**Kick-off memo: arm and leg trainer for seated patients**

Rehabilitation clinics ask us for a machine for patients who can't climb onto an exercise bike. We will build a floor-standing, motor-driven arm and leg cycle trainer without a seat. The patient stays in a chair or wheelchair in front of it. The machine moves the limbs, helps them or resists them, and must hold feet and forearms that the patient can't hold in place.

**Performance**
- Leg cranks: 29 N m lasting, 45 N m peak. Arm cranks: 13 and 20 N m. Both to 60 rpm, either way, and free to turn by the patient.
- Arm training in an upright circle and in a level one.
- Each pedal carries 25 kg and a push of 400 N; each forearm support carries 5 kg and a push of 250 N.
- In leg training the patient needs a hand hold that bears 500 N, shared by both hands.
- Arm crank height adjustable by at least 90 mm, without tools.

**Room and handling**
- Floor space 900 x 650 mm at most. The arm unit may reach over the lap.
- Whatever stands on the floor on the patient's side must pass between wheelchair castors 400 mm apart.
- 55 kg at most. It stands free, and one helper moves it between rooms.

**Safety and surroundings**
- A stop within the patient's reach in leg and in arm training.
- At least 10 mm of finger room beside the arm cranks (ISO 20957-5).
- Indoors, sessions all day, wiped down between patients.

**Given interfaces**
- 10.1 inch panel computer: glass 263 x 191 mm, four M4 holes at 75 x 75 mm, 24 V.
- 230 V mains by a standard C13 cord; 500 W lasting.

**Business**
- 200 a year. Factory cost aim 4,000 euro; at most 40,000 euro for all tools.
- We are a small workshop for metal clinic equipment, with two fitters for assembly.

The designer's answer:

**What the patient does to the machine**

The chair carries the body, so the machine carries only limbs. Three cases rule:

- 400 N on one sole. The foot must clear the crank and the housing, so its middle lies 188 mm from the machine's middle.
- 250 N on one forearm support at the far end of the arm unit.
- 500 N on the hand hold, 250 N a side.

The leg axle stands 285 mm above the floor.

**Reaching the arms without blocking the knees**

| Choice | Alternative | Why it loses |
|---|---|---|
| Column rising from the far end, leaning 21° to the patient | Upright column at the far end | The arm axle would lie 704 mm from the column instead of 432 mm from the swivel; 250 N at a 100 mm crank would load the head's joint with 201 N m instead of 133 N m |
| One head that swivels 180°: arm cranks at one end, handlebar at the other | Fixed head with a bar behind the cranks | The cranks stand between the patient and the bar |
| Narrow foot at the patient's end, wide stabiliser at the far end | Two wide stabilisers | The 512 mm stabiliser would not pass between castors 400 mm apart; the foot is 336 mm wide |
| Leg drive by two belts | Gearmotor across the axle | Even the arm gearmotor is 165 mm long; the housing is 90 mm wide, and any extra width spreads the feet |
| Arm drive by gearmotor and bevel pair | One belt from the 0.9 N m leg motor | About 15:1 on a 30 mm pulley needs a 450 mm wheel over the lap |

The inner column slides 110 mm in six positions. That raises the arm axle by 110 × cos 21° = 103 mm. A spring pin locks it, and the pin's threaded body screws down on the tube to take out the play. The head weighs about 16.4 kg, which presses down the column with 16.4 × 9.81 × cos 21° = 150 N. A damped gas spring of 130 N nominal gives 135 to 160 N along its stroke and about balances that.

The head turns on a 44 mm post in two bronze bushes. The arm unit also rolls 90° in the beam, so that the cranks turn level. Two upright handles, kept in clips on the beam, then replace the forearm supports.

**Torque that the patient can also push back**

A worm gear would block active pedalling, so both trains turn backward freely.

- **Legs.** One belt stage of 35:1 on a 30 mm pulley would need a wheel over a metre across. Two ribbed belts do it with wheels of 150 and 276 mm. A flat motor gives 0.9 N m × 35.4 × 0.94 = 29.9 N m; at 1.55 times the current it gives 46 N m. At 60 rpm it runs at 2,124 of its 3,000 rpm.
- **Arms.** 0.5 N m × 16 × 2 × 0.82 = 13.1 N m, and 20.3 N m at peak. The motor lies along the beam.
- **Free speed.** The motors generate 0.062 V s/rad. They reach the brake chopper's 26 V at 4,005 rpm, which is 113 rpm of the legs and 125 rpm of the arms.
- **Braking.** The 2.2 ohm resistor takes 26² / 2.2 = 307 W. Both cranks at rated torque and 60 rpm give 264 W before losses.

**The path from the sole to the frame**

The pedal pin bends most in its thread relief, 17.5 mm across: 400 N × 126 mm gives 96 MPa. The outer of its two 6004 bearings takes 400 × 107.5 / 20 = 2.15 kN of about 5 kN static. At the root of the shaft's 17 mm hexagon, 400 N × 140 mm gives about 115 MPa. Quenched and tempered 42CrMo4 suits both: doubled for the notches they reach 230 MPa at most, against a bending fatigue limit of some 350 MPa for machined parts.

The leg shaft's bearings sit only 34 mm apart, so the left one sees 400 × 222 / 34 = 2.6 kN. At 45 N m the crank belt pulls with 326 N; twice that, to allow for its tension, adds 652 × 59 / 34 = 1.1 kN, still within 5 kN static. A 5 mm plate alone would flex under that couple. A folded channel and a strut box the hub in and tie it to column and spine. I estimate 75 MPa in their welds under 400 N on each pedal in turn. Only up to 300 N do they stay under their fatigue limit, so channel and welds must be made stronger before the fatigue test.

**What 200 a year allows**

| Pieces | Material | Process | What it asks of the shape |
|---|---|---|---|
| Frame, beam | S235 | Sawn tube and laser-cut plate, welded, powder coated | Straight cuts, copes, jig-drilled holes |
| Inner column, swivel post | S235 | Sawn; turned; welded and plated | Running faces |
| Shafts, pins | 42CrMo4 | Turned, milled | Rounded roots |
| Leg cranks; arm cranks | 42CrMo4; 6061-T6 | Milled, broached | Slit, pinched on a hexagon |
| Large pulleys, gear case | 6061-T6 | Cut and turned; milled | Flat rims; seats bored in one stroke |
| Drive covers, foot cover, screen case | ABS | Thermoformed, trimmed | 3° draft, 2.5 mm skin |
| Foot shells | PP | Injection moulded | Walls flare 7°, two-plate tool |
| Calf and forearm shells | ABS sheet | Bent hot | Curved one way only |
| Liners, roll bearings, beam cap | Acetal | Milled | Fitted to each batch of tube |
| Swivel bushes | Phosphor bronze | Turned | Bore allows for pressing in |

The tool budget decides the covers. The leg covers are nearly half a metre each way, and injection moulds for them would take most of 40,000 euro. Moulds are kept for the foot shells, whose closed heel and unequal walls can't be bent from sheet.

Motors, drives, belts, bearings, bevel gears, gas spring, knobs, medical power supply and panel computer are bought.

**Leads, power and stopping**

The supply turns 230 V into 24 V inside the leg housing, so everything above the column runs on 24 V or less. At both ratings the machine asks 16.9 A × 24 V = 406 W. At both peaks it asks 590 W, against the supply's short-time 600 W.

Five leads rise through the column to the head. They leave a slack loop for the slide and pass through the post's 28 mm bore. Stops limit each turn, so no lead winds up.

One stop button sits amid the handlebar and faces the patient in leg training. The other stands beside the beam just behind the arm unit. Either opens the relay that feeds both drives and cuts their torque.

**Two fitters, one order**

Frame, inner column and beam are welded and coated first. Wheels, foot and electrics follow, then hub, shafts, pulleys and motor. The belts roll on over the flat rims and are tensioned along slots. Next come the inner column, the beam, the arm unit built on the bench, the screen and the covers. Cranks and limb supports go on last. For service, each leg cover comes off once its crank and five screws are out, and a spanner moves a pedal between the 75 and 110 mm holes.

**Check against the memo**

- Leg torque, and arm torque in the upright circle, at 60 rpm: not shown. 29.9 N m for 29 and 13.1 for 13 hang on assumed efficiencies; both trains must be measured warm, and get stronger motors or more ratio if they fall short.
- Level circle: the movement is met, the arm torque missed. It is held to 5 N m: that is 71 N at the 70 mm hole, and I estimate that 83 N lifts a foot of the machine. The full 13 and 20 N m are 186 and 286 N there, so they need the chair coupling below, and the swivel's lock must be checked for 286 N × (432 + 70) mm = 144 N m.
- Free turning: met up to 113 and 125 rpm.
- Pedal load: pin, shaft and bearings met for the 400 N push alone. With the 25 kg, the left shaft bearing sees up to 645 × 222 / 34 + 1,100 = 5,300 N, over its 5 kN: missed until it is larger or the pair wider apart. Pins, shaft, cranks, pedal brackets, foot shells and the strengthened frame welds are to be tested under both loads, and so is the hold of the pins' threads in backward pedalling.
- Holding the limbs: straps cross instep, calf, wrist and hand; to be tested with patients. Missed in the level circle, where the handles hold no forearm: they need strapped forearm trays, whose pivots and straps have to be worked out.
- Forearm load: bearings met, with the 5 kg at 299 × 84.5 / 16.3 = 1,550 N of about 2.4 kN; whole support to be tested.
- Hand hold: bar met, at about 70 MPa where it enters the beam, against a yield strength of 235 MPa; its welds to be tested.
- Height: met, 103 mm for the 90 mm asked.
- Floor space: met by what stands on the floor, 774 x 558 mm; turned away for leg training, the arm unit overhangs the far end and, with a crank level, makes the length 993 mm even without forearm supports. That misses 900 mm unless the buyer counts only the floor; we must ask, or shorten the arm unit. Castors: met, 336 mm between 400 mm.
- Mass: estimated at 49 kg without the chair coupling and the forearm trays; to be weighed with them.
- Moving by one helper: to be tested. The wheels hang 1.5 mm clear until the machine is tipped.
- Standing free: missed under a hard level push on the head or one pedal, which can tip or slide it; otherwise to be tested. The narrow foot needs a rigid coupling to the chair, so that the patient's push stays between the two; its size and mass have to be worked out.
- Stop within reach: met with a free hand. The buttons lie 182 mm behind the arm axle and, in leg training, 103 mm nearer the patient than the handlebar. Missed when both hands are strapped; a helper must then stand by. The stop circuit therefore needs a switch worked by the head; its holder and its place on the chair have to be worked out.
- Finger room: met, against 10 mm. On the inside it is 10.8 mm over the cover's screw heads. On the outside the hubs of the forearm supports turn 11 mm off the cranks, and the handles for the level circle 10.5 mm. The grip pins and the handles' spindles have collars 10.5 mm long for this; 7.5 mm would leave only 8 and 7.5 mm.
- Panel and mains: met. The case takes the 263 x 191 mm glass and four M4 screws at 75 x 75 mm, the inlet a C13 cord; 406 W at 24 V needs under 500 W of mains at any efficiency above 82%.
- All-day sessions and wiping down: to be tested. Seals close the covers' upper seam and the gap at the column, but the right cover has air slots over a servo drive, which needs a baffle against drips.
- Cost and tools: not costed; quotes must be set against 4,000 and 40,000 euro before release. Formed covers, bent shells and bought drives serve them.

There is no holding brake: with the power off, the limbs are free. A raised leg can then drop, so a relay must put resistors across both motors' windings; they have to be sized for a gentle descent without a jerk.

The model that follows doesn't have the chair coupling, the head switch, the relay with its resistors and the forearm trays yet, nor the changes to the leg shaft's bearings, to the hub's channel and welds, and behind the cover's air slots. All of them hold up its release: the first three guard the patient, the forearm trays complete the level circle, and the rest let the machine bear its pedal loads and be wiped down.

design.py (build123d, millimetres) builds the pieces and their assembly, and ends with product, the parts list, where each made piece names the folder of its shop programs. Its other words: bodies: what moves as one, the first standing still; joins: how the copies of a body hold; joints: a tree, each at 0 in the pose drawn; stops: copies that meet at the end of a range; couples: gears, screws, belts and cables; cables: drawn only; order: each copy with the way it comes from, and how far; show: about six seconds of the product at work; carries: the load of its use; yearly: how many are made in a year; spec: the ratings, loads, sizes and flows of such a product; drives: what moves each axis; tools: tool points with their payload; unit: two parts of one bought reducer or screw; tolerances: datums, sizes and fits that matter, by piece. Part 1 of 5:

FILE: design.py
"""Seatless arm and leg rehabilitation trainer. x runs along the crank axes, the patient sits at -y."""
import math
from functools import cache

from build123d import *


# ---- Axes
LEG_AXLE = (0, 285)  # y, z
LEG_THROWS = (110, 75)
BEAM_Z = 858
ARM_AXLE = (-400, BEAM_Z)
ARM_THROWS = (100, 70)
LEAN = 21  # of the column, toward the patient
SWIVEL_Y = 32
HINGE_Z = 955  # tilt axis of the screen
HEIGHTS, SWIVELLED, ROLLED = range(0, 111, 22), (0, 180), (0, 90)  # where column, beam and arm head lock
OVERRUN = 2  # the stops lie so far past the last locking hole, in mm or degrees
LIFT, SWIVEL, ROLL = ((locks[0] - OVERRUN, locks[-1] + OVERRUN) for locks in (HEIGHTS, SWIVELLED, ROLLED))
SCREEN_TURN, SCREEN_TILT, STAY_SWING = (0, 180), (-42, 18), (-63, 0)

SIDES = (-1, 1)
LEG_POSE, ARM_POSE = 0, -37.5
FOOT_POSE, FOREARM_POSE = (65, 61), (-35, -35)
SCREEN_POSE = 18

# ---- Frame
WALL, INNER_WALL, BEAM_WALL = 2, 3, 3  # of the frame's tubes
WHEEL_D, WHEEL_W, WHEEL_GAP = 112, 22, 1
AXLE_D, AXLE_L, AXLE_RECESS = 10, 16, 7.5  # ISO 7379 shoulder screw, M8
STAB_D, STAB_L = 102, 512
STAB = (304, 57.5)  # the wheels clear the floor until the machine is tipped onto them
PADS_X, PAD_W, PAD_FROM, PAD_TO = 235, 25, -34, -6  # rubber feet under the stabiliser
PLUG_T = 8
COL_W, COL_D, COL_R = 60, 90, 4
COL_FOOT, COL_TOP = 27.5, 700  # along the column, from the stabiliser's axis
INLET_AT, INLET_HOLE, INLET_SCREWS = 150, (28, 48), 40  # IEC 60320 C14 module
HARNESS_AT, HARNESS_X, HARNESS_HOLE = 350, 3, 28
INDEX_AT, INDEX_D = 575, 8
GUSSET_L, GUSSET_H, GUSSET_T = 120, 115, 4
SPINE_W, SPINE_H, SPINE_R, SPINE_Z, SPINE_FRONT = 50, 30, 4, 43, -165
REAR_W, REAR_H, REAR_R, REAR_ENDS = 45, 25, 4, (-398, -55)
REAR_BOLTS, CRUSH_D, CRUSH_WALL = (-145, -80), 10, 1.5  # each bolt clamps through a welded sleeve
FOOT_Y, FOOT_L, FOOT_END, FOOT_MID = -412, 336, 52, 108  # cover of the rear foot: straight edge, length, depth at the ends and amid
FOOT_RIM, FOOT_TOP, FOOT_CROWN, FOOT_EDGE = 10, 60, 800, 14
SOLE_PLATE_T, SOLE_PLATE_L, SOLE_PLATE_W, SOLE_PLATE_MID = 15, 296, 52, 96  # thickness, length, depth at the ends and amid
SOLE_PLATE_Z = SPINE_Z - REAR_H / 2 - SOLE_PLATE_T
FEET_X, FOOT_BOLTS, FOOT_SCREWS_X = 132, (-388, -370), 90
FOOT_RIB_T, FOOT_RIB_ENDS, FOOT_RIBS_Y = 6, (26, 126), (21, 53)  # under the cover: thickness, ends from the middle, rows from the straight edge
FOOT_TABS_X, FOOT_TAB_L, FOOT_TAB_HOLE = (46, 106), 8, 9  # square tabs of a rib, and their holes in the foot plate

# ---- Thermoformed covers
SKIN, THINNED, DRAFT, SEAM = 2.5, 0.25, 3, 0.5  # drawn side walls come out thinner
HALF = 45  # half the width of both drive housings
LEG_OUTLINE = ((83, 497, 12), (-172, 440, 150), (-212, 21, 55), (235, 21, 20), (235, 102, 30))  # y, z, corner radius
COVER_EDGE = 9
TRIM_T = 1.5
TRIM_OUTER, TRIM_INNER = ((80, 480), (150, 305), (105, 185), (-72, 44)), ((-77, 50), (78, 290), (58, 476))
POSTS = ((-178, 168), (-110, 415), (30, 463), (203, 78), (-156, 75))  # cover screws
VENT_W, VENT_PITCH, VENT_COUNT, VENT_D, AIR_INLETS = 4, 7, 8, 60, ((-135, 215), (-135, 122))  # round grilles of slots in the right cover
GASKET_T, GASKET_W, GASKET_ENDS, GASKET_TOP = 5, 6, (88, 477), 13  # foam between the covers and the column
SEAL_T, SEAL_W, SEAL_FLANGE, SEAL_FROM = 1.3, 10, 1.2, 62  # T section in the covers' seam
HEAD_R, HEAD_BACK, HEAD_CORNER = 75, 148, 30
HEAD_SCREWS = ((-18, 36), (-18, -36), (41, 0))

# ---- Leg drive; single figures are x
PLATE_X, PLATE_T = 7.5, 5
PLATE_FRONT, PLATE_ENDS = ((-165, 58), (-190, 100), (-190, 180), (-163, 380), (-118, 430), (-70, 450), (25, 474)), (100, 455)  # the ends are along the column
PLATE_WINDOWS = ((32, 200), (-164, 152))  # for leads, with grommets
TIES, TIE_PITCH = ((0, 368), (-73, 262), (-15, 200)), 12  # pairs of holes for the cable ties that keep the leads off the belts; the ties are left out
# A channel and a strut, welded on the plate, box the hub in and tie it to the column and the spine. 400 N on each pedal in turn
# work the welds through 75 MPa at most, and 300 N stay under their fatigue limit.
BRACE_T, BRACE_DEEP, BRACE_H, BRACE_FRONT = 3, 20, 112, -62
STRUT_Y, STRUT_W, STRUT_R, STRUT_VENT = -42, 30, 4, 4
# A guard on posts backs the left cover over the crank belt and its pulleys: 250 N on the cover take up 2 of the 4.5 between them.
GUARD_T, GUARD_R, GUARD_OFF, GUARD_LOBE = 3, 161, 15.5, (140, 140, 30)  # it stays so far off the column; the lobe is y, z, radius
GUARD_PCD, GUARD_ANGLES, LOBE_POSTS, GUARD_EDGE = 304, (52, 99, 146, 193, 240), ((72, 108), (160, 214)), 12
COUNTER, MOTOR, IDLER = (125, 144.5), (-114, 110), (140, 193)  # y, z; they suit belts of 965 and 787, and the crank belt wraps 133 degrees of its small pulley
COUNTER_SLOT, MOTOR_SLOT = (-4, 10), (-5, 7)  # travel that tensions the belts: the crank belt may be 957 to 981 long
IDLER_D, IDLER_BEARING, IDLER_STUD_D = 40, (10, 26, 8), 18
LUG, LUG_AT, JACK_X = (20, 19, 8), 45, -3  # width, height and thickness of the tension lug, its distance from the countershaft, and its screw
RIB, RIB_TOP, RIB_DEEP, RIB_HIGH, BELT_BACK = 2.34, 2, 2.1, 1.8, 1.7  # ISO 9982 PJ, flanks at 40 degrees
CRANK_PULLEY_D, CRANK_PULLEY_W, CRANK_PULLEY_X, CRANK_RIBS, PINION_D = 276, 20, -35, 7, 36
COUNTER_PULLEY_D, COUNTER_PULLEY_W, COUNTER_PULLEY_X, MOTOR_RIBS, MOTOR_PULLEY_D = 150, 15, 21, 4, 30
MOTOR_D, MOTOR_L, MOTOR_SHAFT, MOTOR_PILOT, MOTOR_PCD, MOTOR_PULLEY_X = 90, 46, 10, 34, 60, 14
B6001, B6002, B6003, B6004 = (12, 28, 8), (15, 32, 9), (17, 35, 10), (20, 42, 12)  # ISO 15: bore, outside, width
LEG_BEARINGS, COUNTER_BEARINGS = (-6, 28), (-8, 9)
HUB_D, HUB_FLANGE, HUB_PCD, COUNTER_D, COUNTER_FLANGE, COUNTER_PCD, FLANGE_T, LIP = 52, 82, 68, 40, 78, 66, 6, 1.5
SEAT, SLIP, DOWEL = 0.012, 0.02, 0.02  # interference or play of a bearing's outer ring, and interference of a dowel pin
WAVE = 1.2  # fitted height of the wave washers that preload the bearings
CLIP42, CLIP32 = (44.5, 1.75), (33.7, 1.2)  # DIN 472: groove, thickness
LEG_KEY, COUNTER_KEY, ARM_KEY, PINION_KEY = (6, 16), (5, 10), (5, 12), (4, 12)  # DIN 6885 A: width, length
INDEX_R = 75  # of the magnet in the crank pulley

# ---- Cranks and their pins; single figures are distances from the middle
CRANK_X, ARM_CRANK_X = 49, 58  # the arm cranks sweep past their cover and leave a finger 13 of room; ISO 20957-5 asks 10
CRANK_T, CRANK_BOSS, LEG_TIP, ARM_TIP = 14, 19, 19, 15
LEG_HEX, ARM_HEX, HEX_PLAY, HEX_ROOT = 17, 14, 0.05, 1  # across flats
PINCH_AT, CRANK_TAIL, SLIT = 16, 26, 2  # a screw across the slit pinches each crank on its hexagon
# The pins are left-handed on the left, so that pedalling tightens them; a spanner moves them to the other hole.
PEDAL_THREAD, GRIP_THREAD = (20, 1.5), (14.29, 1.27)  # M20 x 1.5, and 9/16 x 20 of ISO 6695
PEDAL_COLLAR, GRIP_COLLAR = (30, 9, 24), (20, 10.5, 17)  # diameter, length, across the spanner flats; the grips' length leaves room for a finger
PEDAL_RELIEF, GRIP_RELIEF, PEDAL_ROOT, GRIP_ROOT = 1.25, 1, 0.6, 0.3  # radii of the thread's relief and of the journal's root
PEDAL_BEARINGS, PIVOT_BEARINGS = (74.5, 94.5), (84.5, 100.8)  # of the pedals and of the grips
CLIP20, CLIP_ROOM = (19, 1.2), 0.3  # DIN 471: groove, thickness
HANGER_X, PEDAL_HUB_D, PEDAL_FLANGE, PEDAL_PCD, PEDAL_NOSE = 98, 50, 78, 66, 110.5
LUG_X, PIVOT_D, PIVOT_FLANGE, PIVOT_PCD, HUB_FLANGE_T = 109, 36, 56, 45, 8

# ---- Foot shells and calf supports; pairs are (toward the toe, up) from the pedal pin
SHELL_X, SHELL_W, SHELL_T, SHELL_FLARE, SHELL_DROP = 188, 130, 3.5, 7, 70
SHELL_TOE, SHELL_HEEL = 134, -148
SHELL_RIM = ((126, 12), (102, 72), (50, 130), (-25, 152), (-95, 122), (-145, 62), (-172, 32))  # of the inner wall, from the sole
SHELL_LOW = 32  # height of the outer wall
DRAIN_W, DRAIN_R, DRAIN_FROM, DRAIN_ARC = 5, 42, -62, 70  # slot round the inside of the heel
SOLE_SCREWS = [(x, y) for x in (-35, 30) for y in (-42, 24)]
HANGER_T, HANGER_BASE, HANGER_REACH = 5, (-55, 115), 232  # it reaches under the toes, so that an empty pedal keeps its calf shell off the floor
ANKLE, STAY_POSE = (-60, 44), 134  # the stay's pivot, and its angle from the toe when it lies on its stop
STAY_T, STAY_W, STAY_L, STAY_HEAD, STAY_STOP_R = 10, 25, 238, 29, 19
STAY_BUSH, STAY_CAP, STAY_PLAY = (14, 16, 22, 5, 1), (28, 4, 24), 0.6  # bush: bore, outside, flange, length, lip; the pivot's head: diameter, height, flats
CALF_AT, CALF_SCREWS, CALF_L, CALF_T, CALF_CORNER = 196, 40, 105, 3, 26
CALF_SECTION = (12, (52, 42), 28)  # each way from the screws: flat, (angle, radius), flat; curved one way only
STRAP_T, STRAP_W, FOOT_STRAP_AT, FOOT_RIVETS, CALF_RIVETS, TAIL_DROOP = 2, 50, -5, 20, 28, 27
CALF_SLOT = (6, STRAP_W + 4, 18)  # width, length, and distance from the edge of the free wing
CALF_PAD_T, PAD_INSET = 8, 2  # the heads of screws and rivets lie 5 under the pad's face

# ---- Column, swivel and beam
INNER_W, INNER_D, INNER_R, INNER_FOOT = 40, 60, 5, 410
LINER_L, LINER_LIP, SLIDER_L, BEAD_ROOM = 32, 4, 30, (12, 1.5)  # the last is radius and depth of the hollow for the tube's weld bead
SPRING_X, SPRING_Y, SPRING_EYES, SPRING_D, SPRING_ROD, SPRING_TUBE, SPRING_EYE = -6, -16, (385, 722), 18, 8, 240, (16, 7.5, 20)  # gas spring; the eye's diameter, thickness and reach
# Each eye hangs on a shoulder screw in a welded boss; the screw is seen, started and tightened through a plugged hole in the opposite wall.
SPRING_BOSS_D, SPRING_FLANGE, SPRING_SCREW, SPRING_ACCESS = 14, (18, 3), (8, 6, 11), 18  # the screw's shoulder length, thread and thread length
POST_Z, POST_FLANGE, POST_FLANGE_T, POST_D, POST_BORE, POST_TOP = 765, 80, 8, 44, 28, 829
SLEEVE_D, SLEEVE_SPIGOT, BUSH_D, TOP_BUSH_D, BUSH_L, BUSH_FLANGE, BUSH_LIP = 76, 62, 52, 50, 16, 58, 2
LOCK_Z, CONE, LOCK_HOLE = 797, 4, 5  # the 90 degree point of each knob beds in a countersunk hole and leaves no play
GROOVE_Z, GROOVE_W, GROOVE_DEEP, SWIVEL_PIN_R, SWIVEL_PIN = 807, 6.6, 2, 33, (6, 14)
BEAM, BEAM_R, BEAM_ENDS = 80, 5, (-250, 84)
BOSS_D, BOSS_H, LOCK_BOSS_H, BOSS_SPIGOT, STOP_SLOT = 22, 6, 12, 16, 8.8
PLUNGER_D, PLUNGER_H, PLUNGER_SPIGOT = 28, 12, 22
ROLL_LOCK_Y, ROLL_STOP_Y = -138, -190  # the stop screw
BEAM_CAP, BUTTON_HOLE, BUTTON_ROOM = (4, 14), 22.3, 44  # the stop button (IEC 60947-5-1) stands amid the handlebar, and faces the patient in leg training
STOP_Y, STOP_TOP, STOP_X, STOP_BOX, STOP_LEAD = -218, 880, 62, 50, 10  # the button for arm training stands on a stub of square tube, right behind the arm head
LEAD_WAY = (32.5, -21, 5)  # hole for its lead through the roll bearings: x, z, diameter
HANDLE, HANDLE_CLIPS, CLIP = (32, 110), (-62, 19), (0.8, 16, 4)  # the handles for level cranking are kept in clips on the beam: y and z of these; thickness, width, foot
ROLL_BEARINGS, ROLL_BEARING_L, ROLL_SCREWS_X = (-248, -112), 20, 28
ROLL_D, ROLL_WALL, ROLL_END = 65, 3, -88
BAR_D, GRIP_D, BAR_AT, BAR_OUT, BAR_R, BAR_RETURN = 25, 32, (12, 862), 147, 88, 95

# ---- Arm drive, from the arm axle; the bevel pair runs in grease, between sealed bearings and under a lined lid
CASE_W, CASE_H, CASE_NOSE, CASE_BACK, CHEEK, CASE_WALL, CASE_CORNER = 71, 92, -42, 62, 12, 12, 5.5
NOSE_R, LID_T, LID_LINING, LID_GAP, LID_END, LID_SCREWS = 3, 1.5, 1, 0.8, 60, (-30, 34)
CASE_SPIGOT, ROLL_FLANGE_T = 2.5, 6
CASE_BOLTS = [(x, z) for x in (-27, 27) for z in (-37, 37)]
GEARHEAD_D, GEARHEAD_L, GEARHEAD_PILOT, GEARHEAD_PCD, GEARHEAD_SHAFT, GEARHEAD_RATIO = 52, 165, 32, 42, 12, 16
MODULE, WHEEL_TEETH, PINION_TEETH, FACE = 1.5, 48, 24, 11
WHEEL_HUB, PINION_HUB = (8, 22.5), 49
ARM_SHIMS = 1.5  # under the right cap shims set the backlash; under the left one a wave washer holds the shaft against them
CAP_D, CAP_T, CAP_PCD = 58, 2, 46
HALL_AT, MAGNET_X = (0, 33), -19.5
# A tilt switch tells the controller when the head is rolled. The cranks then push sideways, and their torque is held to 5 N m:
# 50 N on the handle, 71 N in the inner hole, against 83 N that lift a foot with the column raised.
TILT_SWITCH_AT, TILT_SWITCH = (42, 24), (24, 9, 4)

# ---- Forearm supports; figures are toward the hand from the grip pin
REST_X, REST_DROP, REST_T, REST_W, REST_R = 173, 62, 6, 64, 8
REST_BACK, REST_KINK, REST_ANGLE, PALM_L, PALM_W = -80, 72, 30, 150, 84
TROUGH_AT, TROUGH_L, TROUGH_T, TROUGH_FLOOR, TROUGH_R, TROUGH_WING, PAD_T = -52, 84, 3, 24, 34, 26, 4  # curved one way only
WRIST_AT, HAND_AT = 32, 44
STRAP_PLATES, STRAP_PLATE_T, STRAP_SCREWS = {"Wrist": (24, 72), "Palm": (44, 46)}, 5, 28  # padded plates, screwed from below, clamp the straps

# ---- Screen
COLLAR_D, COLLAR_H, COLLAR_SPIGOT = 44, 24, 34
STALK_D, STALK_SPIGOT, STALK_BORE, STALK_FLATS, STALK_PIN_R, TILT_PIN_R = 40, 24, 14, 26, 16, 10.5
STALK_PIN, TILT_DOWEL = (4, 14), (4, 36)
SCREEN_W, SCREEN_H, SCREEN_R, SCREEN_DEEP, BEZEL_T = 283, 211, 14, 38, 8
SCREEN_BACK, SCREEN_UP = 24, 78  # from the tilt axis to the case's back, and up to its middle
GLASS, PICTURE, CHIN = (263, 191), (217, 136), (72, 16)
BORDER_SLOTS = ((-82, 20), (30, 8), (82, 20))  # in the glass's lower border, as x and length: two speakers and the light sensor
PORTS = ((12, 56), (-56, 40))  # height from the middle, length
VESA, SCREEN_ARM_T, LINING_T = 75, 2.5, 1.6  # VESA MIS-D 75, M4

# ---- Electrics on the drive plate, which leads their heat into the frame; pairs are y, z
BOARD_AT, BOARD, BOARD_T, BOARD_HOLES, BOARD_UP = (-92, 338), (120, 80), 1.6, (112, 72), 6
SOCKETS = {"supply": (-2, 23.5), "leg power": (24.5, -31), "arm power": (50, 10), "brake": (50, -14), "screen": (-20, 34), "stop": (-36, 34), "arm index": (-54, 20),
           "leg bus": (-40, -34), "arm bus": (-26, -34), "leg index": (-12, -34), "thermal switch": (-1.5, -34), "fan": (9.5, -34)}  # on the board
SUPPLY_AT, SUPPLY, SUPPLY_HOLES = (8, 418), (166, 70, 28), (136, 44)
DRIVES_AT, DRIVE, DRIVE_HOLES = ((-130, 226), (88, 285)), (72, 112, 24), (56, 102)
# The fan draws the housing's air through the fins of the brake resistor and a window in the plate, and blows it out of the right cover.
RESISTOR_AT, RESISTOR, RESISTOR_HOLES = (12, 122), (68, 110, 20), (56, 96)
RESISTOR_BASE = 5  # under its fins, which run up and down
FAN, FAN_HOLES, FAN_BORE, FAN_GASKET = (60, 25), (50, 50), 57, (66, 7)
EARTHS = ((88, 368), (66, 376))  # from the inlet, and on to the supply


# ---- Helpers
def polar(r, angle, about=(0, 0)):
    return about[0] + r * math.cos(math.radians(angle)), about[1] + r * math.sin(math.radians(angle))


def ring(pcd, count=4, start=45, about=(0, 0)):
    return [polar(pcd / 2, start + 360 * k / count, about) for k in range(count)]


def corners(size, about=(0, 0)):
    return [(about[0] + i * size[0] / 2, about[1] + j * size[1] / 2) for i in SIDES for j in SIDES]


def on_column(along, back=0):
    """y and z of a place on the column."""
    return polar(back, LEAN, polar(along, 90 + LEAN, STAB))


def steps(start, *rows, edge=0.5, inside=False):
    """Turned outline (radius, z) through rows of (diameter, z at its end), with every outer corner chamfered."""
    sign, points, z = -1 if inside else 1, [], start
    for k, (d, end) in enumerate(rows):
        before = sign * (d - rows[k - 1][0]) / 2 if k else edge * 2
        after = sign * (d - rows[k + 1][0]) / 2 if k < len(rows) - 1 else edge * 2
        first, last = (min(edge, step / 2, (end - z) / 3) for step in (before, after))
        points += [(d / 2 - sign * first, z), (d / 2, z + first)] if first > 0 else [(d / 2, z)]
        points += [(d / 2, end - last), (d / 2 - sign * last, end)] if last > 0 else [(d / 2, end)]
        z = end
    return points


def half_section(outside, inside=None):
    """Sketch on XZ between an outer and an inner turned outline."""
    inside = inside or [(0, outside[0][1]), (0, outside[-1][1])]
    with BuildSketch(Plane.XZ) as section:
        Polygon(*outside, *inside[::-1], align=None)
    return section.sketch


def rounded_polygon(points):
    """Sketch through corners (x, y, radius)."""
    with BuildSketch() as sketch:
        area = sum(a[0] * b[1] - b[0] * a[1] for a, b in zip(points, [*points[1:], points[0]]))
        Polygon(*[p[:2] for p in points][::1 if area > 0 else -1], align=None)
        for x, y, r in points:
            if r:
                fillet(sketch.vertices().sort_by_distance((x, y, 0))[0], r)
    return sketch.sketch


def wrapped(*circles):
    """Outline stretched round circles (x, y, radius), listed anticlockwise; a radius of 0 is a corner, and a negative one presses from outside."""
    pairs = list(zip(circles, [*circles[1:], circles[0]]))
    normals = [math.degrees(math.atan2(b[1] - a[1], b[0] - a[0]) - math.acos((a[2] - b[2]) / math.dist(a[:2], b[:2]))) for a, b in pairs]
    with BuildSketch() as sketch:
        with BuildLine():
            for (a, b), before, after in zip(pairs, [normals[-1], *normals], normals):
                if a[2] > 0:
                    CenterArc(a[:2], a[2], before, (after - before) % 360)
                if a[2] < 0:
                    CenterArc(a[:2], -a[2], after + 180, (before - after) % 360)
                Line(polar(a[2], after, a), polar(b[2], after, b))
        make_face()
    return sketch.sketch


def stop_slot(radius, start, end, pin, play=0.4, about=(0, 0)):
    """Curved slot whose ends stop a pin at the two angles."""
    short = math.degrees(play / 2 / radius)
    with BuildSketch() as slot:
        with BuildLine(mode=Mode.PRIVATE) as path:
            CenterArc(about, radius, start + short, end - start - 2 * short)
        SlotArc(path.wire(), pin + play)
    return slot.sketch


def box_tube(w, h, r, wall=WALL):
    with BuildSketch() as section:
        RectangleRounded(w, h, r)
        RectangleRounded(w - 2 * wall, h - 2 * wall, r - wall, mode=Mode.SUBTRACT)
    return section.sketch


def drilled(holes):
    """What drills and taps take away, for holes of (mouth, direction, diameter, depth[, words])."""
    cutters = []
    for mouth, way, d, depth, *words in holes:
        words = words[0] if words else {}
        core, sink = (d - words.get("pitch", COARSE.get(d, 0)), 0) if "tap" in words else (d, words.get("countersink", 0))
        outline = [(sink / 2, 0), (d / 2, (sink - d) / 2)] if sink else [(d / 2, 0)]
        outline += [(d / 2, words["tap"]), (core / 2, words["tap"])] if words.get("tap", depth) < depth else []
        outline = [(0, -1), (outline[0][0], -1), *outline, (outline[-1][0], depth), (0, depth + 0.3 * core)]
        cutters.append(Plane(mouth, z_dir=way) * Solid.revolve(Face(Wire.make_polygon([(r, 0, z) for r, z in outline])), 360, Axis.Z))
    return cutters


def tapped(points, d, top, depth):
    """Tapped holes down through a plate."""
    return [((x, y, top), (0, 0, -1), d, depth + 2, {"tap": depth + 2}) for x, y in points]


def k_factor(radius, t):
    return 0.38 if radius <= t else 0.43 if radius <= 3 * t else 0.5


def allowance(angle, radius, t):
    return math.radians(abs(angle)) * (radius + k_factor(radius, t) * t)


def folded(flat, t, bends):
    """Sheet folded from its blank. Bends are (from, to, angle, radius), listed from the base outward; what lies left of a line is folded."""
    zones, turns, flaps, solids = [], [], [], []
    for a, b, angle, radius in bends:
        along, width = Vector(b) - Vector(a), allowance(angle, radius, t)
        frame = Plane(a, x_dir=along, z_dir=(0, 0, 1)).location
        zones.append(frame * Pos(along.length / 2, 0) * Face.make_rect(along.length + 0.02, width))
        axle = Pos(0, -width / 2, t + radius if angle > 0 else -radius)
        turns.append(frame * axle * Rot(angle, 0, 0) * axle.inverse() * Pos(0, -width) * frame.inverse())
        beyond = (frame * Pos(along.length / 2, width / 2 + 0.1)).position
        flaps.append(next(f for f in flat.face().cut(zones[-1]).faces() if f.is_inside(beyond)))
        start = Face(Wire.make_polygon([(x, -width / 2, z) for x, z in ((0, 0), (along.length, 0), (along.length, t), (0, t))]))
        solids.append((zones[-1].center(), frame * Solid.revolve(start, abs(angle), Axis(axle.position, (angle, 0, 0)))))
    solids += [(panel.outer_wire().center(), Solid.extrude(panel, (0, 0, t))) for panel in flat.face().cut(*zones).faces()]
    parts = []
    for inside, solid in solids:
        place = Location()
        for turn, flap in zip(turns, flaps):
            place = place * turn if Face(flap.outer_wire()).is_inside(inside) else place
        parts.append(place * solid)
    return parts[0].fuse(*parts[1:]).clean()


def strip(ahead, behind, width, t, corner, holes=()):
    """Blank and bends of a strip along x. From x = 0 each way: a flat's length, (angle, radius), a flat's length and so on."""
    bends, ends = [], []
    for way, run in ((1, ahead), (-1, behind)):
        x = 0
        for item in run:
            length = allowance(*item, t) if isinstance(item, tuple) else item
            if isinstance(item, tuple):
                bends.append(((way * (x + length / 2), way * width / 2), (way * (x + length / 2), -way * width / 2), *item))
            x += length
        ends.append(way * x)
    with BuildSketch() as blank:
        with Locations((sum(ends) / 2, 0)):
            RectangleRounded(ends[0] - ends[1], width, corner)
        for x, y, d, *length in holes:
            with Locations((x, y)):
                SlotOverall(*length, d, 90, mode=Mode.SUBTRACT) if length else Circle(d / 2, mode=Mode.SUBTRACT)
    return blank.sketch, t, bends


def pan(outline, depth, edge, inset=0, below=0):
    """Drafted body of a thermoformed cover, its rim on z = 0; inset by the wall it is the room inside."""
    with BuildPart() as body:
        with BuildSketch(Plane.XY.offset(-below)):
            add(outline)
            if inset:
                offset(amount=below * math.tan(math.radians(DRAFT)) - inset + THINNED)
        extrude(amount=below + depth - inset, taper=DRAFT)
        fillet(body.edges().group_by(Axis.Z)[-1], edge - inset)
    return body.part


COARSE = {3: 0.5, 4: 0.7, 5: 0.8, 6: 1, 8: 1.25, 10: 1.5}
LOW = (Align.CENTER, Align.CENTER, Align.MIN)
PX, NX, PY, NY, PZ, NZ = (1, 0, 0), (-1, 0, 0), (0, 1, 0), (0, -1, 0), (0, 0, 1), (0, 0, -1)


# ---- Frame
def make_stabiliser():
    with BuildPart() as tube:
        with BuildSketch():
            Circle(STAB_D / 2)
            Circle(STAB_D / 2 - WALL, mode=Mode.SUBTRACT)
        extrude(amount=STAB_L / 2, both=True)
    return tube.part


END_PLUG = steps(0, (STAB_D - 2 * WALL - 0.2, PLUG_T), edge=2)  # the outer chamfer takes the weld, which is dressed flush
END_PLUG_HOLES = tapped([(0, 0)], 8, PLUG_T, PLUG_T)


def make_end_plug():
    with BuildPart() as plug:
        revolve(half_section(END_PLUG), Axis.Z)
        add(drilled(END_PLUG_HOLES), mode=Mode.SUBTRACT)
    return plug.part


WHEEL = steps(0, (WHEEL_D, WHEEL_W), edge=3), steps(0, (AXLE_D + 0.15, WHEEL_W - AXLE_RECESS), (20, WHEEL_W), inside=True)


def make_wheel():
    with BuildPart() as wheel:
        revolve(half_section(*WHEEL), Axis.Z)
    return wheel.part


def pad_blank():
    """Section of a foot about the stabiliser's axis; it stands to the patient's side, so that tipping lifts it."""
    with BuildSketch() as blank:
        add(rounded_polygon([(PAD_FROM, -STAB[1], 3), (PAD_TO, -STAB[1], 1), (PAD_TO, 0, 0), (PAD_FROM, 0, 0)]))
        Circle(STAB_D / 2 + 0.1, mode=Mode.SUBTRACT)
    return blank.sketch


def make_stabiliser_foot():
    with BuildPart() as foot:
        extrude(pad_blank(), PAD_W)
    return foot.part


LINER_SCREWS = [(x, COL_TOP - LINER_L / 2) for x in (-14, 14)]
COLUMN_HOLES = [*[((x, COL_D / 2, z), NY, 4, 4) for x, z in LINER_SCREWS], *[((s * INLET_SCREWS / 2, COL_D / 2, INLET_AT), NY, 2.3, 4) for s in SIDES]]


def spring_windows(along):
    """What is cut from a column for one eye of the gas spring: the seat of the boss in front, and the way to its screw behind."""
    return [Solid.make_cylinder(d / 2, COL_D, Plane((SPRING_X, 0, along), z_dir=way)) for d, way in ((SPRING_BOSS_D + 0.2, NY), (SPRING_ACCESS, PY))]


def make_column():
    with BuildPart() as column:
        extrude(Plane.XY.offset(COL_FOOT) * box_tube(COL_W, COL_D, COL_R), COL_TOP - COL_FOOT)
        Cylinder(STAB_D / 2, 2 * COL_W, rotation=(0, 90, 0), mode=Mode.SUBTRACT)  # coped to the stabiliser
        with BuildSketch(Plane.XZ):
            with Locations((0, INLET_AT)):
                RectangleRounded(*INLET_HOLE, 3)
            with Locations((0, INDEX_AT)):
                Circle(PLUNGER_SPIGOT / 2 + 0.1)
        extrude(amount=-COL_D, mode=Mode.SUBTRACT)
        with BuildSketch(Plane.XZ):
            with Locations((HARNESS_X, HARNESS_AT)):
                Circle(HARNESS_HOLE / 2)
        extrude(amount=COL_D, mode=Mode.SUBTRACT)
        with BuildSketch(Plane.YZ):
            with Locations((0, INDEX_AT)):
                Circle(BOSS_SPIGOT / 2 + 0.1)
        extrude(amount=COL_W, mode=Mode.SUBTRACT)
        add([*spring_windows(SPRING_EYES[0]), *drilled(COLUMN_HOLES)], mode=Mode.SUBTRACT)
    return column.part


def gusset_blank():
    return rounded_polygon([(8, 0, 0), (GUSSET_L, 0, 0), (GUSSET_L, 8, 6), (8, GUSSET_H, 6), (0, GUSSET_H, 0), (0, 8, 0)])


def make_gusset():
    with BuildPart() as gusset:
        extrude(gusset_blank(), GUSSET_T)
    return gusset.part


SPINE_END = STAB[0] - 42  # the spine and the rear tube are drawn along z
SPINE_HOLES = [((SPINE_W / 2, 0, y), NX, 6.6, SPINE_W + 1) for y in REAR_BOLTS]
SPINE_COPE = (STAB[1] - SPINE_Z, STAB[0])
REAR_HOLES = [*[((s * REAR_W / 2, 0, y), (-s, 0, 0), CRUSH_D + 0.1, 3, {"countersink": 13}) for y in REAR_BOLTS for s in SIDES],  # weld chamfers, dressed flush
              *[((0, REAR_H / 2, y), NY, 12, 3) for y in FOOT_BOLTS],
              *[((0, -REAR_H / 2, y), PY, 6.6, 3) for y in FOOT_BOLTS]]


def make_spine():
    with BuildPart() as spine:
        extrude(Plane.XY.offset(SPINE_FRONT) * box_tube(SPINE_W, SPINE_H, SPINE_R), SPINE_END - SPINE_FRONT)
        with Locations((0, *SPINE_COPE)):
            Cylinder(STAB_D / 2, 2 * SPINE_W, rotation=(0, 90, 0), mode=Mode.SUBTRACT)
        add(drilled(SPINE_HOLES), mode=Mode.SUBTRACT)
    return spine.part


def make_rear_tube():
    with BuildPart() as tube:
        extrude(Plane.XY.offset(REAR_ENDS[0]) * box_tube(REAR_W, REAR_H, REAR_R), REAR_ENDS[1] - REAR_ENDS[0])
        add(drilled(REAR_HOLES), mode=Mode.SUBTRACT)
    return tube.part


def make_crush_sleeve():
    with BuildPart() as sleeve:
        with BuildSketch():
            Circle(CRUSH_D / 2)
            Circle(CRUSH_D / 2 - CRUSH_WALL, mode=Mode.SUBTRACT)
        extrude(amount=REAR_W)
    return sleeve.part


SOLE_PLATE_FRONT = FOOT_Y + SKIN + (SOLE_PLATE_Z + SOLE_PLATE_T - FOOT_RIM) * math.tan(math.radians(DRAFT))
FEET = [(s * FEET_X, SOLE_PLATE_FRONT + 23) for s in SIDES]
FOOT_PLATE_HOLES = [*tapped(FEET, 8, SOLE_PLATE_T, SOLE_PLATE_T), *tapped([(0, y) for y in FOOT_BOLTS], 6, SOLE_PLATE_T, SOLE_PLATE_T),
                    *[((s * FOOT_SCREWS_X, SOLE_PLATE_FRONT, SOLE_PLATE_T / 2), PY, 4, 12, {"tap": 9}) for s in SIDES],
                    *[((s * x, FOOT_Y + y, SOLE_PLATE_T), NZ, FOOT_TAB_HOLE, SOLE_PLATE_T + 1) for s in SIDES for x in FOOT_TABS_X for y in FOOT_RIBS_Y]]


def foot_plate_blank():
    half, back = SOLE_PLATE_L / 2, SOLE_PLATE_FRONT + SOLE_PLATE_W
    with BuildSketch() as blank:
        with BuildLine():
            Polyline((-half, back), (-half, SOLE_PLATE_FRONT), (half, SOLE_PLATE_FRONT), (half, back))
            ThreePointArc((half, back), (0, SOLE_PLATE_FRONT + SOLE_PLATE_MID), (-half, back))
        make_face()
        fillet(blank.vertices(), 10)
    return blank.sketch


def make_foot_plate():
    with BuildPart() as plate:
        extrude(foot_plate_blank(), SOLE_PLATE_T)
        add(drilled(FOOT_PLATE_HOLES), mode=Mode.SUBTRACT)
    return plate.part


def foot_cover_body(inset=0, below=0):
    """Bowed toward the housing, and crowned along its length."""
    with BuildSketch() as plan:
        with BuildLine():
            Polyline((-FOOT_L / 2, FOOT_END), (-FOOT_L / 2, 0), (FOOT_L / 2, 0), (FOOT_L / 2, FOOT_END))
            ThreePointArc((FOOT_L / 2, FOOT_END), (0, FOOT_MID), (-FOOT_L / 2, FOOT_END))
        make_face()
        fillet(plan.vertices(), 22)
        if inset:
            offset(amount=below * math.tan(math.radians(DRAFT)) - inset)
    with BuildPart() as body:
        extrude(Plane.XY.offset(-below) * plan.sketch, FOOT_TOP + below, taper=DRAFT)
        with Locations((0, 0, FOOT_TOP - FOOT_RIM - FOOT_CROWN)):
            Cylinder(FOOT_CROWN - inset, 4 * FOOT_MID, rotation=(90, 0, 0), mode=Mode.INTERSECT)
        fillet(body.faces().sort_by(Axis.Z)[-1].edges(), FOOT_EDGE - inset)
    return body.part


FOOT_NOTCH = (REAR_W + 4, 94, 6)  # width, where it starts, corner radius
FOOT_SCREWS_Z = SOLE_PLATE_Z + SOLE_PLATE_T / 2 - FOOT_RIM
FOOT_COVER_HOLES = [((s * FOOT_SCREWS_X, (FOOT_SCREWS_Z - 3.8) * math.tan(math.radians(DRAFT)), FOOT_SCREWS_Z), PY, 5, 5) for s in SIDES]


def make_foot_cover():
    with BuildPart() as cover:
        add(foot_cover_body())
        add(foot_cover_body(SKIN, 1), mode=Mode.SUBTRACT)
        with BuildSketch():
            with Locations((0, FOOT_NOTCH[1])):
                RectangleRounded(FOOT_NOTCH[0], FOOT_MID, FOOT_NOTCH[2], align=(Align.CENTER, Align.MIN))
        extrude(amount=FOOT_TOP, mode=Mode.SUBTRACT)
        add(drilled(FOOT_COVER_HOLES), mode=Mode.SUBTRACT)
    return cover.part


def foot_cover_rib_blank():
    """Bonded under the crown, it stands on the foot plate and carries a foot that treads on the cover"""
    inner, outer = FOOT_RIB_ENDS
    height = FOOT_TOP - SOLE_PLATE_Z - SOLE_PLATE_T
    with BuildSketch() as blank:
        with Locations((inner, 0)):
            Rectangle(outer - inner, height, align=Align.MIN)
        with Locations((0, height - FOOT_CROWN)):
            Circle(FOOT_CROWN - SKIN - TAPE, mode=Mode.INTERSECT)
        with Locations(*[(x, 0) for x in FOOT_TABS_X]):
            Rectangle(FOOT_RIB_T, FOOT_TAB_L, align=(Align.CENTER, Align.MAX))
        chamfer(blank.vertices().group_by(Axis.Y)[0], 1)
    return blank.sketch


def make_foot_cover_rib():
    with BuildPart() as rib:
        extrude(foot_cover_rib_blank(), FOOT_RIB_T, dir=PZ)
    return rib.part


SCREW_BOSS = steps(-WALL, (BOSS_SPIGOT, 0), (BOSS_D, BOSS_H)), steps(-WALL, (8, BOSS_H), inside=True)
LOCK_BOSS = steps(-WALL, (BOSS_SPIGOT, 0), (BOSS_D, LOCK_BOSS_H)), steps(-WALL, (10, LOCK_BOSS_H), inside=True)
PLUNGER_BOSS = steps(-WALL, (PLUNGER_SPIGOT, 0), (PLUNGER_D, PLUNGER_H)), steps(-WALL, (16, PLUNGER_H), inside=True)  # M16 x 1.5


def make_screw_boss():
    with BuildPart() as boss:
        revolve(half_section(*SCREW_BOSS), Axis.Z)
    return boss.part


def make_lock_boss():
    with BuildPart() as boss:
        revolve(half_section(*LOCK_BOSS), Axis.Z)
    return boss.part


def make_plunger_boss():
    with BuildPart() as boss:
        revolve(half_section(*PLUNGER_BOSS), Axis.Z)
    return boss.part


# ---- Leg drive
COUNTER_WAY = math.degrees(math.atan2(COUNTER[1] - LEG_AXLE[1], COUNTER[0] - LEG_AXLE[0]))
LEG_HALL = polar(INDEX_R, -90, LEG_AXLE)
RESISTOR_SCREWS, FAN_SCREWS = corners(RESISTOR_HOLES, RESISTOR_AT), corners(FAN_HOLES, RESISTOR_AT)
DRIVE_SCREWS = [p for at in DRIVES_AT for p in corners(DRIVE_HOLES, at)]
GUARD_POSTS = [*[polar(GUARD_PCD / 2, angle, LEG_AXLE) for angle in GUARD_ANGLES], *LOBE_POSTS]
DRIVE_PLATE_HOLES = [*tapped([*DRIVE_SCREWS, *FAN_SCREWS, *EARTHS, *GUARD_POSTS], 4, PLATE_T, PLATE_T), *tapped(corners(BOARD_HOLES, BOARD_AT), 3, PLATE_T, PLATE_T),
                     *[((*p, PLATE_T), NZ, 3.4, PLATE_T + 1) for p in corners(SUPPLY_HOLES, SUPPLY_AT)]]


def drive_plate_blank():
    """Welded along the top of the spine and the front of the column."""
    low, top = (on_column(along, -COL_D / 2) for along in PLATE_ENDS)
    front = [(y, z, 20 if k else 0) for k, (y, z) in enumerate(PLATE_FRONT)]
    with BuildSketch() as blank:
        add(rounded_polygon([*front, (*top, 0), (*low, 0), (low[0], PLATE_FRONT[0][1], 0)]))
        with Locations(on_column(HARNESS_AT, -COL_D / 2)):
            Circle(HARNESS_HOLE / 2 + 12, mode=Mode.SUBTRACT)
        for centre, d in ((LEG_AXLE, HUB_D + 0.3), (LEG_HALL, 8.4), (IDLER, 8.4), (RESISTOR_AT, FAN_BORE), *[(p, HARNESS_HOLE) for p in PLATE_WINDOWS],
                          *[(p, 6.6) for p in ring(HUB_PCD, about=LEG_AXLE)], *[(p, 4.5) for p in (*POSTS, *RESISTOR_SCREWS)], *[(p, 5) for tie in TIES for p in ring(TIE_PITCH, 2, 90, tie)]):
            with Locations(centre):
                Circle(d / 2, mode=Mode.SUBTRACT)
        for centre, d, pcd, way, (start, end) in ((COUNTER, COUNTER_D, COUNTER_PCD, COUNTER_WAY, COUNTER_SLOT), (MOTOR, MOTOR_PILOT, MOTOR_PCD, 0, MOTOR_SLOT)):
            middle = polar((start + end) / 2, way, centre)
            with Locations(middle):
                SlotCenterToCenter(end - start, d + 0.4, way, mode=Mode.SUBTRACT)
            with Locations(ring(pcd, start=way + 45, about=middle)):
                SlotCenterToCenter(end - start, 5.5, way, mode=Mode.SUBTRACT)
    return blank.sketch


def make_drive_plate():
    with BuildPart() as plate:
        extrude(drive_plate_blank(), PLATE_T)
        add(drilled(DRIVE_PLATE_HOLES), mode=Mode.SUBTRACT)
    return plate.part


BRACE_LOW, BRACE_TOP = (LEG_AXLE[1] + s * BRACE_H / 2 for s in SIDES)
STRUT_ENDS = SPINE_Z + SPINE_H / 2, BRACE_LOW
STRUT_HOLES = [((-BRACE_DEEP / 2, 0, sum(STRUT_ENDS) / 2), PX, STRUT_VENT, BRACE_T + 1)]


def column_front(z):
    """y of the column's front at that height."""
    y, low = on_column(0, -COL_D / 2)
    return y - (z - low) * math.tan(math.radians(LEAN))


def brace_sheet():
    """The web lies on z = 0, drawn in y and z and cut to the column's lean; three flanges are folded up to the drive plate."""
    t, zone = BRACE_T, allowance(90, BRACE_T, BRACE_T)
    front, low, top, flange = BRACE_FRONT + 2 * t, BRACE_LOW + 2 * t, BRACE_TOP - 2 * t, zone + BRACE_DEEP - 2 * t
    under, over, start = column_front(low), column_front(BRACE_TOP), front + 0.5
    outline = [(start, low), (start, low - flange), (under, low - flange), (under, low), (column_front(top - t), top - t), (over, top), (over, top + flange), (start, top + flange), (start, top),
               (start, top - 0.5), (front - flange, top - 0.5), (front - flange, low + 0.5), (start, low + 0.5)]
    with BuildSketch() as blank:
        Polygon(*outline, align=None)
        with Locations(LEG_AXLE):
            Circle(HUB_FLANGE / 2 + 1, mode=Mode.SUBTRACT)
    return blank.sketch, t, [((under, low - zone / 2), (start, low - zone / 2), 90, t), ((start, top + zone / 2), (over, top + zone / 2), 90, t),
                             ((front - zone / 2, low + 0.5), (front - zone / 2, top - 0.5), 90, t)]


def make_hub_brace():
    return bent(brace_sheet())


def make_hub_strut():
    with BuildPart() as strut:
        extrude(Plane.XY.offset(STRUT_ENDS[0]) * box_tube(BRACE_DEEP, STRUT_W, STRUT_R, BRACE_T), STRUT_ENDS[1] - STRUT_ENDS[0])
        add(drilled(STRUT_HOLES), mode=Mode.SUBTRACT)
    return strut.part


GUARD_HOLES = [((*p, 0), PZ, 4.5, GUARD_T + 1, {"countersink": 9}) for p in GUARD_POSTS]


def guard_blank():
    with BuildSketch() as blank:
        add(wrapped((*LEG_AXLE, GUARD_R), (*LOBE_POSTS[0], GUARD_EDGE), GUARD_LOBE, (*LOBE_POSTS[1], GUARD_EDGE)))
        split(bisect_by=Plane((*on_column(0, -COL_D / 2 - GUARD_OFF), 0), z_dir=(*polar(-1, LEAN), 0)))
        with Locations(LEG_AXLE):
            Circle(SHAFT_HOLE / 2, mode=Mode.SUBTRACT)
    return blank.sketch


def make_pulley_guard():
    with BuildPart() as guard:
        extrude(guard_blank(), GUARD_T, dir=PZ)
        add(drilled(GUARD_HOLES), mode=Mode.SUBTRACT)
    return guard.part


LUG_HOLES = tapped([(0, PLATE_X - JACK_X)], 6, LUG[2], LUG[2])


def lug_blank():
    return rounded_polygon([(-LUG[0] / 2, 0, 0), (LUG[0] / 2, 0, 0), (LUG[0] / 2, LUG[1], 5), (-LUG[0] / 2, LUG[1], 5)])


def make_tension_lug():
    with BuildPart() as lug:
        extrude(lug_blank(), LUG[2])
        add(drilled(LUG_HOLES), mode=Mode.SUBTRACT)
    return lug.part


def housing(bearing, seats, clip, d, flange):
    """Outlines of a flanged housing: both bearings slide into one bore, between a lip and a circlip with its wave washer."""
    start, lip, groove, r = seats[0] - 5.5, seats[1] + bearing[2], seats[0] - WAVE + 0.1, (bearing[1] + SLIP) / 2
    return (steps(start, (d, PLATE_X - FLANGE_T), (flange, PLATE_X), (d, lip + LIP)),
            [(r + 0.5, start), (r, start + 0.5), (r, groove - clip[1] - 0.1), (clip[0] / 2, groove - clip[1] - 0.1), (clip[0] / 2, groove),
             (r, groove), (r, lip), (bearing[1] / 2 - 3, lip), (bearing[1] / 2 - 3, lip + LIP)])


CRANK_HUB, COUNTER_HOUSING = housing(B6004, LEG_BEARINGS, CLIP42, HUB_D, HUB_FLANGE), housing(B6002, COUNTER_BEARINGS, CLIP32, COUNTER_D, COUNTER_FLANGE)
CRANK_HUB_HOLES, COUNTER_HOUSING_HOLES = tapped(ring(HUB_PCD), 6, PLATE_X, FLANGE_T), tapped(ring(COUNTER_PCD), 5, PLATE_X, FLANGE_T)


def make_crank_hub():
    with BuildPart() as hub:
        revolve(half_section(*CRANK_HUB), Axis.Z)
        add(drilled(CRANK_HUB_HOLES), mode=Mode.SUBTRACT)
    return hub.part


def make_counter_housing():
    with BuildPart() as body:
        revolve(half_section(*COUNTER_HOUSING), Axis.Z)
        add(drilled(COUNTER_HOUSING_HOLES), mode=Mode.SUBTRACT)
    return body.part


def crank_shaft(crank_x, *rows):
    """Outline and tapped holes of a shaft that ends just inside both cranks, in a cone that leads them on."""
    end, d = crank_x + CRANK_T - 1, rows[0][0]
    middle = steps(-end, *rows, (d, end))[2:-2]
    return ([(d / 2 - 2, -end), (d / 2, 1.2 - end), *middle, (d / 2, end - 1.2), (d / 2 - 2, end)],
            [((0, 0, s * end), (0, 0, -s), 8, 23, {"tap": 18}) for s in SIDES])


KEY_DEEP = {4: 2.5, 5: 3, 6: 3.5}  # DIN 6885, in the shaft
LEG_SHAFT, LEG_SHAFT_HOLES = crank_shaft(CRANK_X, (B6004[0], LEG_BEARINGS[0] + B6004[2]), (25, LEG_BEARINGS[1]))
HEX_RUN_OUT = HEX_ROOT + 0.5  # the hexagons begin so far inside the cranks' inner faces
LEG_KEY_X = CRANK_PULLEY_X + CRANK_PULLEY_W / 2


def keyseat(d, at, key):
    """What the cutter takes from a shaft along z, on its +x side."""
    with BuildPart() as seat:
        with BuildSketch(Plane.YZ.offset(d / 2 - KEY_DEEP[key[0]])):
            with Locations((0, at)):
                SlotOverall(key[1], key[0], 90)
        extrude(amount=key[0])
    return seat.part


def keyed_bore(d, width):
    with BuildSketch() as bore:
        Circle(d / 2)
        Rectangle(d / 2 + width - KEY_DEEP[width] + 0.3, width, align=(Align.MIN, Align.CENTER))
    return bore.sketch


def hexagons(across, crank_x):
    """What is milled from both ends of a crank shaft; a corner lies on x, and the root is rounded."""
    with BuildPart() as flat:
        with Locations((0, (across - HEX_PLAY) / 2, crank_x - HEX_RUN_OUT)):
            Box(2 * across, across, 2 * CRANK_T, align=(Align.CENTER, Align.MIN, Align.MIN))
        fillet(flat.edges().group_by(Axis.Y)[0].sort_by(Axis.Z)[0], HEX_ROOT)
    return [Rot(end, 0, 0) * Rot(0, 0, turn) * flat.part for end in (0, 180) for turn in range(0, 360, 60)]


def make_leg_shaft():
    with BuildPart() as shaft:
        revolve(half_section(LEG_SHAFT), Axis.Z)
        add([*hexagons(LEG_HEX, CRANK_X), keyseat(B6004[0], LEG_KEY_X, LEG_KEY), *drilled(LEG_SHAFT_HOLES)], mode=Mode.SUBTRACT)
    return shaft.part


def tube(bore, d, length):
    return [(d / 2, 0), *steps(0, (d, length), edge=0.3)[2:]], [((bore + 0.1) / 2, 0), *steps(0, (bore + 0.1, length), edge=0.3, inside=True)[2:]]


ARM_BEARING = CASE_W / 2 - ARM_SHIMS - B6003[2]
SPACERS = {"Leg spacer": tube(B6004[0], 26, CRANK_X - LEG_BEARINGS[1] - B6004[2]), "Crank spacer": tube(B6004[0], 26, CRANK_X + CRANK_PULLEY_X),
           "Arm spacer": tube(B6003[0], 22, ARM_CRANK_X - ARM_BEARING - B6003[2]),
           "Counter spacer": tube(B6002[0], 20, COUNTER_BEARINGS[1] - COUNTER_BEARINGS[0] - B6002[2]),
           "Pulley spacer": tube(B6002[0], 20, COUNTER_PULLEY_X - COUNTER_BEARINGS[1] - B6002[2]), "Pedal spacer": tube(B6004[0], 26, PEDAL_BEARINGS[1] - PEDAL_BEARINGS[0] - B6004[2]),
           "Pivot spacer": tube(B6001[0], 16, PIVOT_BEARINGS[1] - PIVOT_BEARINGS[0] - B6001[2]), "Gear shim": tube(B6003[0], 22, ARM_BEARING - WHEEL_HUB[1])}

@cache
def make_spacer(name):
    with BuildPart() as spacer:
        revolve(half_section(*SPACERS[name]), Axis.Z)
    return spacer.part


def spoked(d, rim, hub, spoke, count):
    """A flat-rimmed pulley with windows between its spokes; one spoke lies on +x."""
    with BuildSketch() as windows:
        Circle(rim / 2)
        Circle(hub / 2, mode=Mode.SUBTRACT)
        with PolarLocations(0, count):
            Rectangle(rim, spoke, align=(Align.MIN, Align.CENTER), mode=Mode.SUBTRACT)
        fillet(windows.vertices(), 7)
    with BuildSketch() as wheel:
        Circle(d / 2)
        add(windows.sketch, mode=Mode.SUBTRACT)
    return wheel.sketch


def clamping_holes(spokes, width):
    return [((*p, width), NZ, 6.6, width + 1) for p in ring(0.8 * spokes[0], spokes[3], 0)]


CRANK_SPOKES, COUNTER_SPOKES = (CRANK_PULLEY_D - 28, 64, 20, 5), (COUNTER_PULLEY_D - 22, 46, 22, 3)
MAGNET = (6, 3)
CRANK_PULLEY_HOLES = [*clamping_holes(CRANK_SPOKES, CRANK_PULLEY_W), ((INDEX_R, 0, CRANK_PULLEY_W), NZ, MAGNET[0] + 0.1, MAGNET[1])]
COUNTER_PULLEY_HOLES = clamping_holes(COUNTER_SPOKES, COUNTER_PULLEY_W)


def make_crank_pulley():
    with BuildPart() as pulley:
        extrude(spoked(CRANK_PULLEY_D, *CRANK_SPOKES), CRANK_PULLEY_W)
        extrude(keyed_bore(B6004[0] + 0.02, LEG_KEY[0]), CRANK_PULLEY_W, mode=Mode.SUBTRACT)
        with Locations((0, 0, CRANK_PULLEY_W)):
            CounterSinkHole(B6004[0] / 2, B6004[0] / 2 + 0.5, 1, 90)
        add(drilled(CRANK_PULLEY_HOLES), mode=Mode.SUBTRACT)
    return pulley.part


def make_counter_pulley():
    with BuildPart() as pulley:
        extrude(spoked(COUNTER_PULLEY_D, *COUNTER_SPOKES), COUNTER_PULLEY_W)
        extrude(keyed_bore(B6002[0] + 0.02, COUNTER_KEY[0]), COUNTER_PULLEY_W, mode=Mode.SUBTRACT)
        with Locations((0, 0, COUNTER_PULLEY_W)):
            CounterSinkHole(B6002[0] / 2, B6002[0] / 2 + 0.5, 1, 90)
        add(drilled(COUNTER_PULLEY_HOLES), mode=Mode.SUBTRACT)
    return pulley.part


def rib_places(middle, count):
    return [middle + RIB * (k - (count - 1) / 2) for k in range(count)]


def ribs(r, middle, count, deep):
    """Outline (radius, z) of the ribs of a belt, or of their grooves, below the radius r."""
    tip = RIB_TOP / 2 - deep * math.tan(math.radians(20))
    return [p for z in rib_places(middle, count) for p in ((r, z - RIB_TOP / 2), (r - deep, z - tip), (r - deep, z + tip), (r, z + RIB_TOP / 2))]


CRANK_BELT_X, MOTOR_BELT_X = LEG_KEY_X, COUNTER_PULLEY_X + COUNTER_PULLEY_W / 2
COUNTER_END = COUNTER_PULLEY_X + COUNTER_PULLEY_W - 0.5
COUNTERSHAFT = steps(CRANK_PULLEY_X, (PINION_D, CRANK_PULLEY_X + CRANK_PULLEY_W), (20, COUNTER_BEARINGS[0]), (B6002[0], COUNTER_END))
COUNTERSHAFT_HOLES = [((0, 0, COUNTER_END), NZ, 6, 17, {"tap": 13})]
MOTOR_PULLEY = steps(MOTOR_PULLEY_X, (MOTOR_PULLEY_D, COUNTER_END)), steps(MOTOR_PULLEY_X, (MOTOR_SHAFT + 0.02, COUNTER_END), inside=True)
SET_SCREW_X = MOTOR_PULLEY_X + 4.5
MOTOR_PULLEY_HOLES = [((MOTOR_PULLEY_D / 2, 0, SET_SCREW_X), NX, 4, MOTOR_PULLEY_D / 2 - 2, {"tap": MOTOR_PULLEY_D / 2 - 2})]


def make_countershaft():
    with BuildPart() as shaft:
        revolve(half_section([*COUNTERSHAFT[:2], *ribs(PINION_D / 2, CRANK_BELT_X, CRANK_RIBS, RIB_DEEP), *COUNTERSHAFT[2:]]), Axis.Z)
        add([keyseat(B6002[0], MOTOR_BELT_X, COUNTER_KEY), *drilled(COUNTERSHAFT_HOLES)], mode=Mode.SUBTRACT)
    return shaft.part


def make_motor_pulley():
    outside, bore = MOTOR_PULLEY
    with BuildPart() as pulley:
        revolve(half_section([*outside[:2], *ribs(MOTOR_PULLEY_D / 2, MOTOR_BELT_X, MOTOR_RIBS, RIB_DEEP), *outside[2:]], bore), Axis.Z)
        add(drilled(MOTOR_PULLEY_HOLES), mode=Mode.SUBTRACT)
    return pulley.part


E_CLIP = (8, 16, 1)  # DIN 6799: groove, outside, thickness
IDLER_SEAT = PLATE_X - CRANK_BELT_X - IDLER_BEARING[2] / 2  # the stud is screwed on at z = 0, and a clip keeps the idler on its journal
IDLER_END = IDLER_SEAT + IDLER_BEARING[2]
IDLER_STUD = steps(0, (IDLER_STUD_D, IDLER_SEAT - 8), (IDLER_BEARING[0] + 3, IDLER_SEAT), (IDLER_BEARING[0], IDLER_END + 3.5))
IDLER_GROOVE, IDLER_STUD_HOLES = (IDLER_END + 0.2, IDLER_END + 0.25 + E_CLIP[2]), [((0, 0, 0), PZ, 8, 17, {"tap": 13})]


def make_idler_stud():
    with BuildPart() as stud:
        revolve(half_section(IDLER_STUD), Axis.Z)
        revolve(half_section([(E_CLIP[0], z) for z in IDLER_GROOVE], [(E_CLIP[0] / 2, z) for z in IDLER_GROOVE]), Axis.Z, mode=Mode.SUBTRACT)
        add(drilled(IDLER_STUD_HOLES), mode=Mode.SUBTRACT)
    return stud.part


# ---- Covers of the leg drive, drawn in y and z with the rim on their own z = 0
COVER_DEEP, SHAFT_HOLE, SPOT_FACE, TAPE = HALF - SEAM, 30, 0.3, 0.1
# Where the wall is trimmed back, as (from, to, width, depth): along the column, over the spine and round the rear tube.
COLUMN_RELIEF = on_column(82, -COL_D / 2 - 4), on_column(PLATE_ENDS[1], -COL_D / 2 - 4), 12, COL_W / 2 - COL_R - GASKET_W - SEAM
TUBE_NOTCHES = [((214, SPINE_Z), (244, SPINE_Z), SPINE_H + 2, SPINE_W / 2 + 1 - SEAM), ((-216, SPINE_Z), (-164, SPINE_Z), REAR_H + 3, REAR_W / 2 + 1 - SEAM)]


def leg_cover_body(inset=0, below=0):
    return pan(rounded_polygon(LEG_OUTLINE), COVER_DEEP, COVER_EDGE, inset, below)


def grille(y, z):
    """Middle lines of the slots of a round grille."""
    ups = [VENT_PITCH * (k - (VENT_COUNT - 1) / 2) for k in range(VENT_COUNT)]
    return [[(y + s * round(math.sqrt((VENT_D - VENT_W) ** 2 / 4 - up ** 2)), z + up) for s in SIDES] for up in ups]


VENTS = [line for at in (RESISTOR_AT, *AIR_INLETS) for line in grille(*at)]


@cache
def plain_leg_cover():
    with BuildPart() as cover:
        add(leg_cover_body())
        add(leg_cover_body(SKIN, 1), mode=Mode.SUBTRACT)
        a, b, width, depth = COLUMN_RELIEF
        with BuildSketch():
            SlotCenterPoint((Vector(a) + Vector(b)) / 2, b, width)
        extrude(amount=depth, mode=Mode.SUBTRACT)
        for a, b, width, depth in TUBE_NOTCHES:
            with BuildSketch():
                with Locations((Vector(a) + Vector(b)) / 2):
                    RectangleRounded(math.dist(a, b) + 12, width, 6)
            extrude(amount=depth, mode=Mode.SUBTRACT)
        with Locations((*LEG_AXLE, COVER_DEEP)):
            Hole(SHAFT_HOLE / 2)
        with Locations([(*p, COVER_DEEP) for p in POSTS]):
            CounterBoreHole(2.5, 5, SPOT_FACE)
    return cover.part


def make_right_leg_cover():
    with BuildPart() as cover:
        add(plain_leg_cover())
        with BuildSketch(Plane.XY.offset(COVER_DEEP)):
            for a, b in VENTS:
                SlotCenterPoint((Vector(a) + Vector(b)) / 2, b, VENT_W)
        extrude(amount=-SKIN - 1, mode=Mode.SUBTRACT)
    return cover.part


def make_left_leg_cover():
    with BuildPart() as cover:
        mirror(plain_leg_cover(), Plane.XZ)
    return cover.part


def make_seam_seal():
    """Its web lies between the rims, from the rear tube over the top to the column; its flange lies under both walls."""
    with BuildPart() as seal:
        for start, half in ((0, SEAL_T / 2), (SKIN + 0.1, SEAL_W / 2)):
            with BuildSketch():
                add(rounded_polygon(LEG_OUTLINE))
                offset(amount=-start - 0.1)
                offset(rounded_polygon(LEG_OUTLINE), -SKIN - SEAL_FLANGE - 0.2, mode=Mode.SUBTRACT)
            extrude(amount=half, both=True)
        keep = [(-250, SEAL_FROM), (0, SEAL_FROM), on_column(GASKET_ENDS[1], -COL_D), on_column(GASKET_ENDS[1]), on_column(COL_TOP), (-250, COL_TOP)]
        extrude(rounded_polygon([(*p, 0) for p in keep]), SEAL_W, both=True, mode=Mode.INTERSECT)
    return seal.part
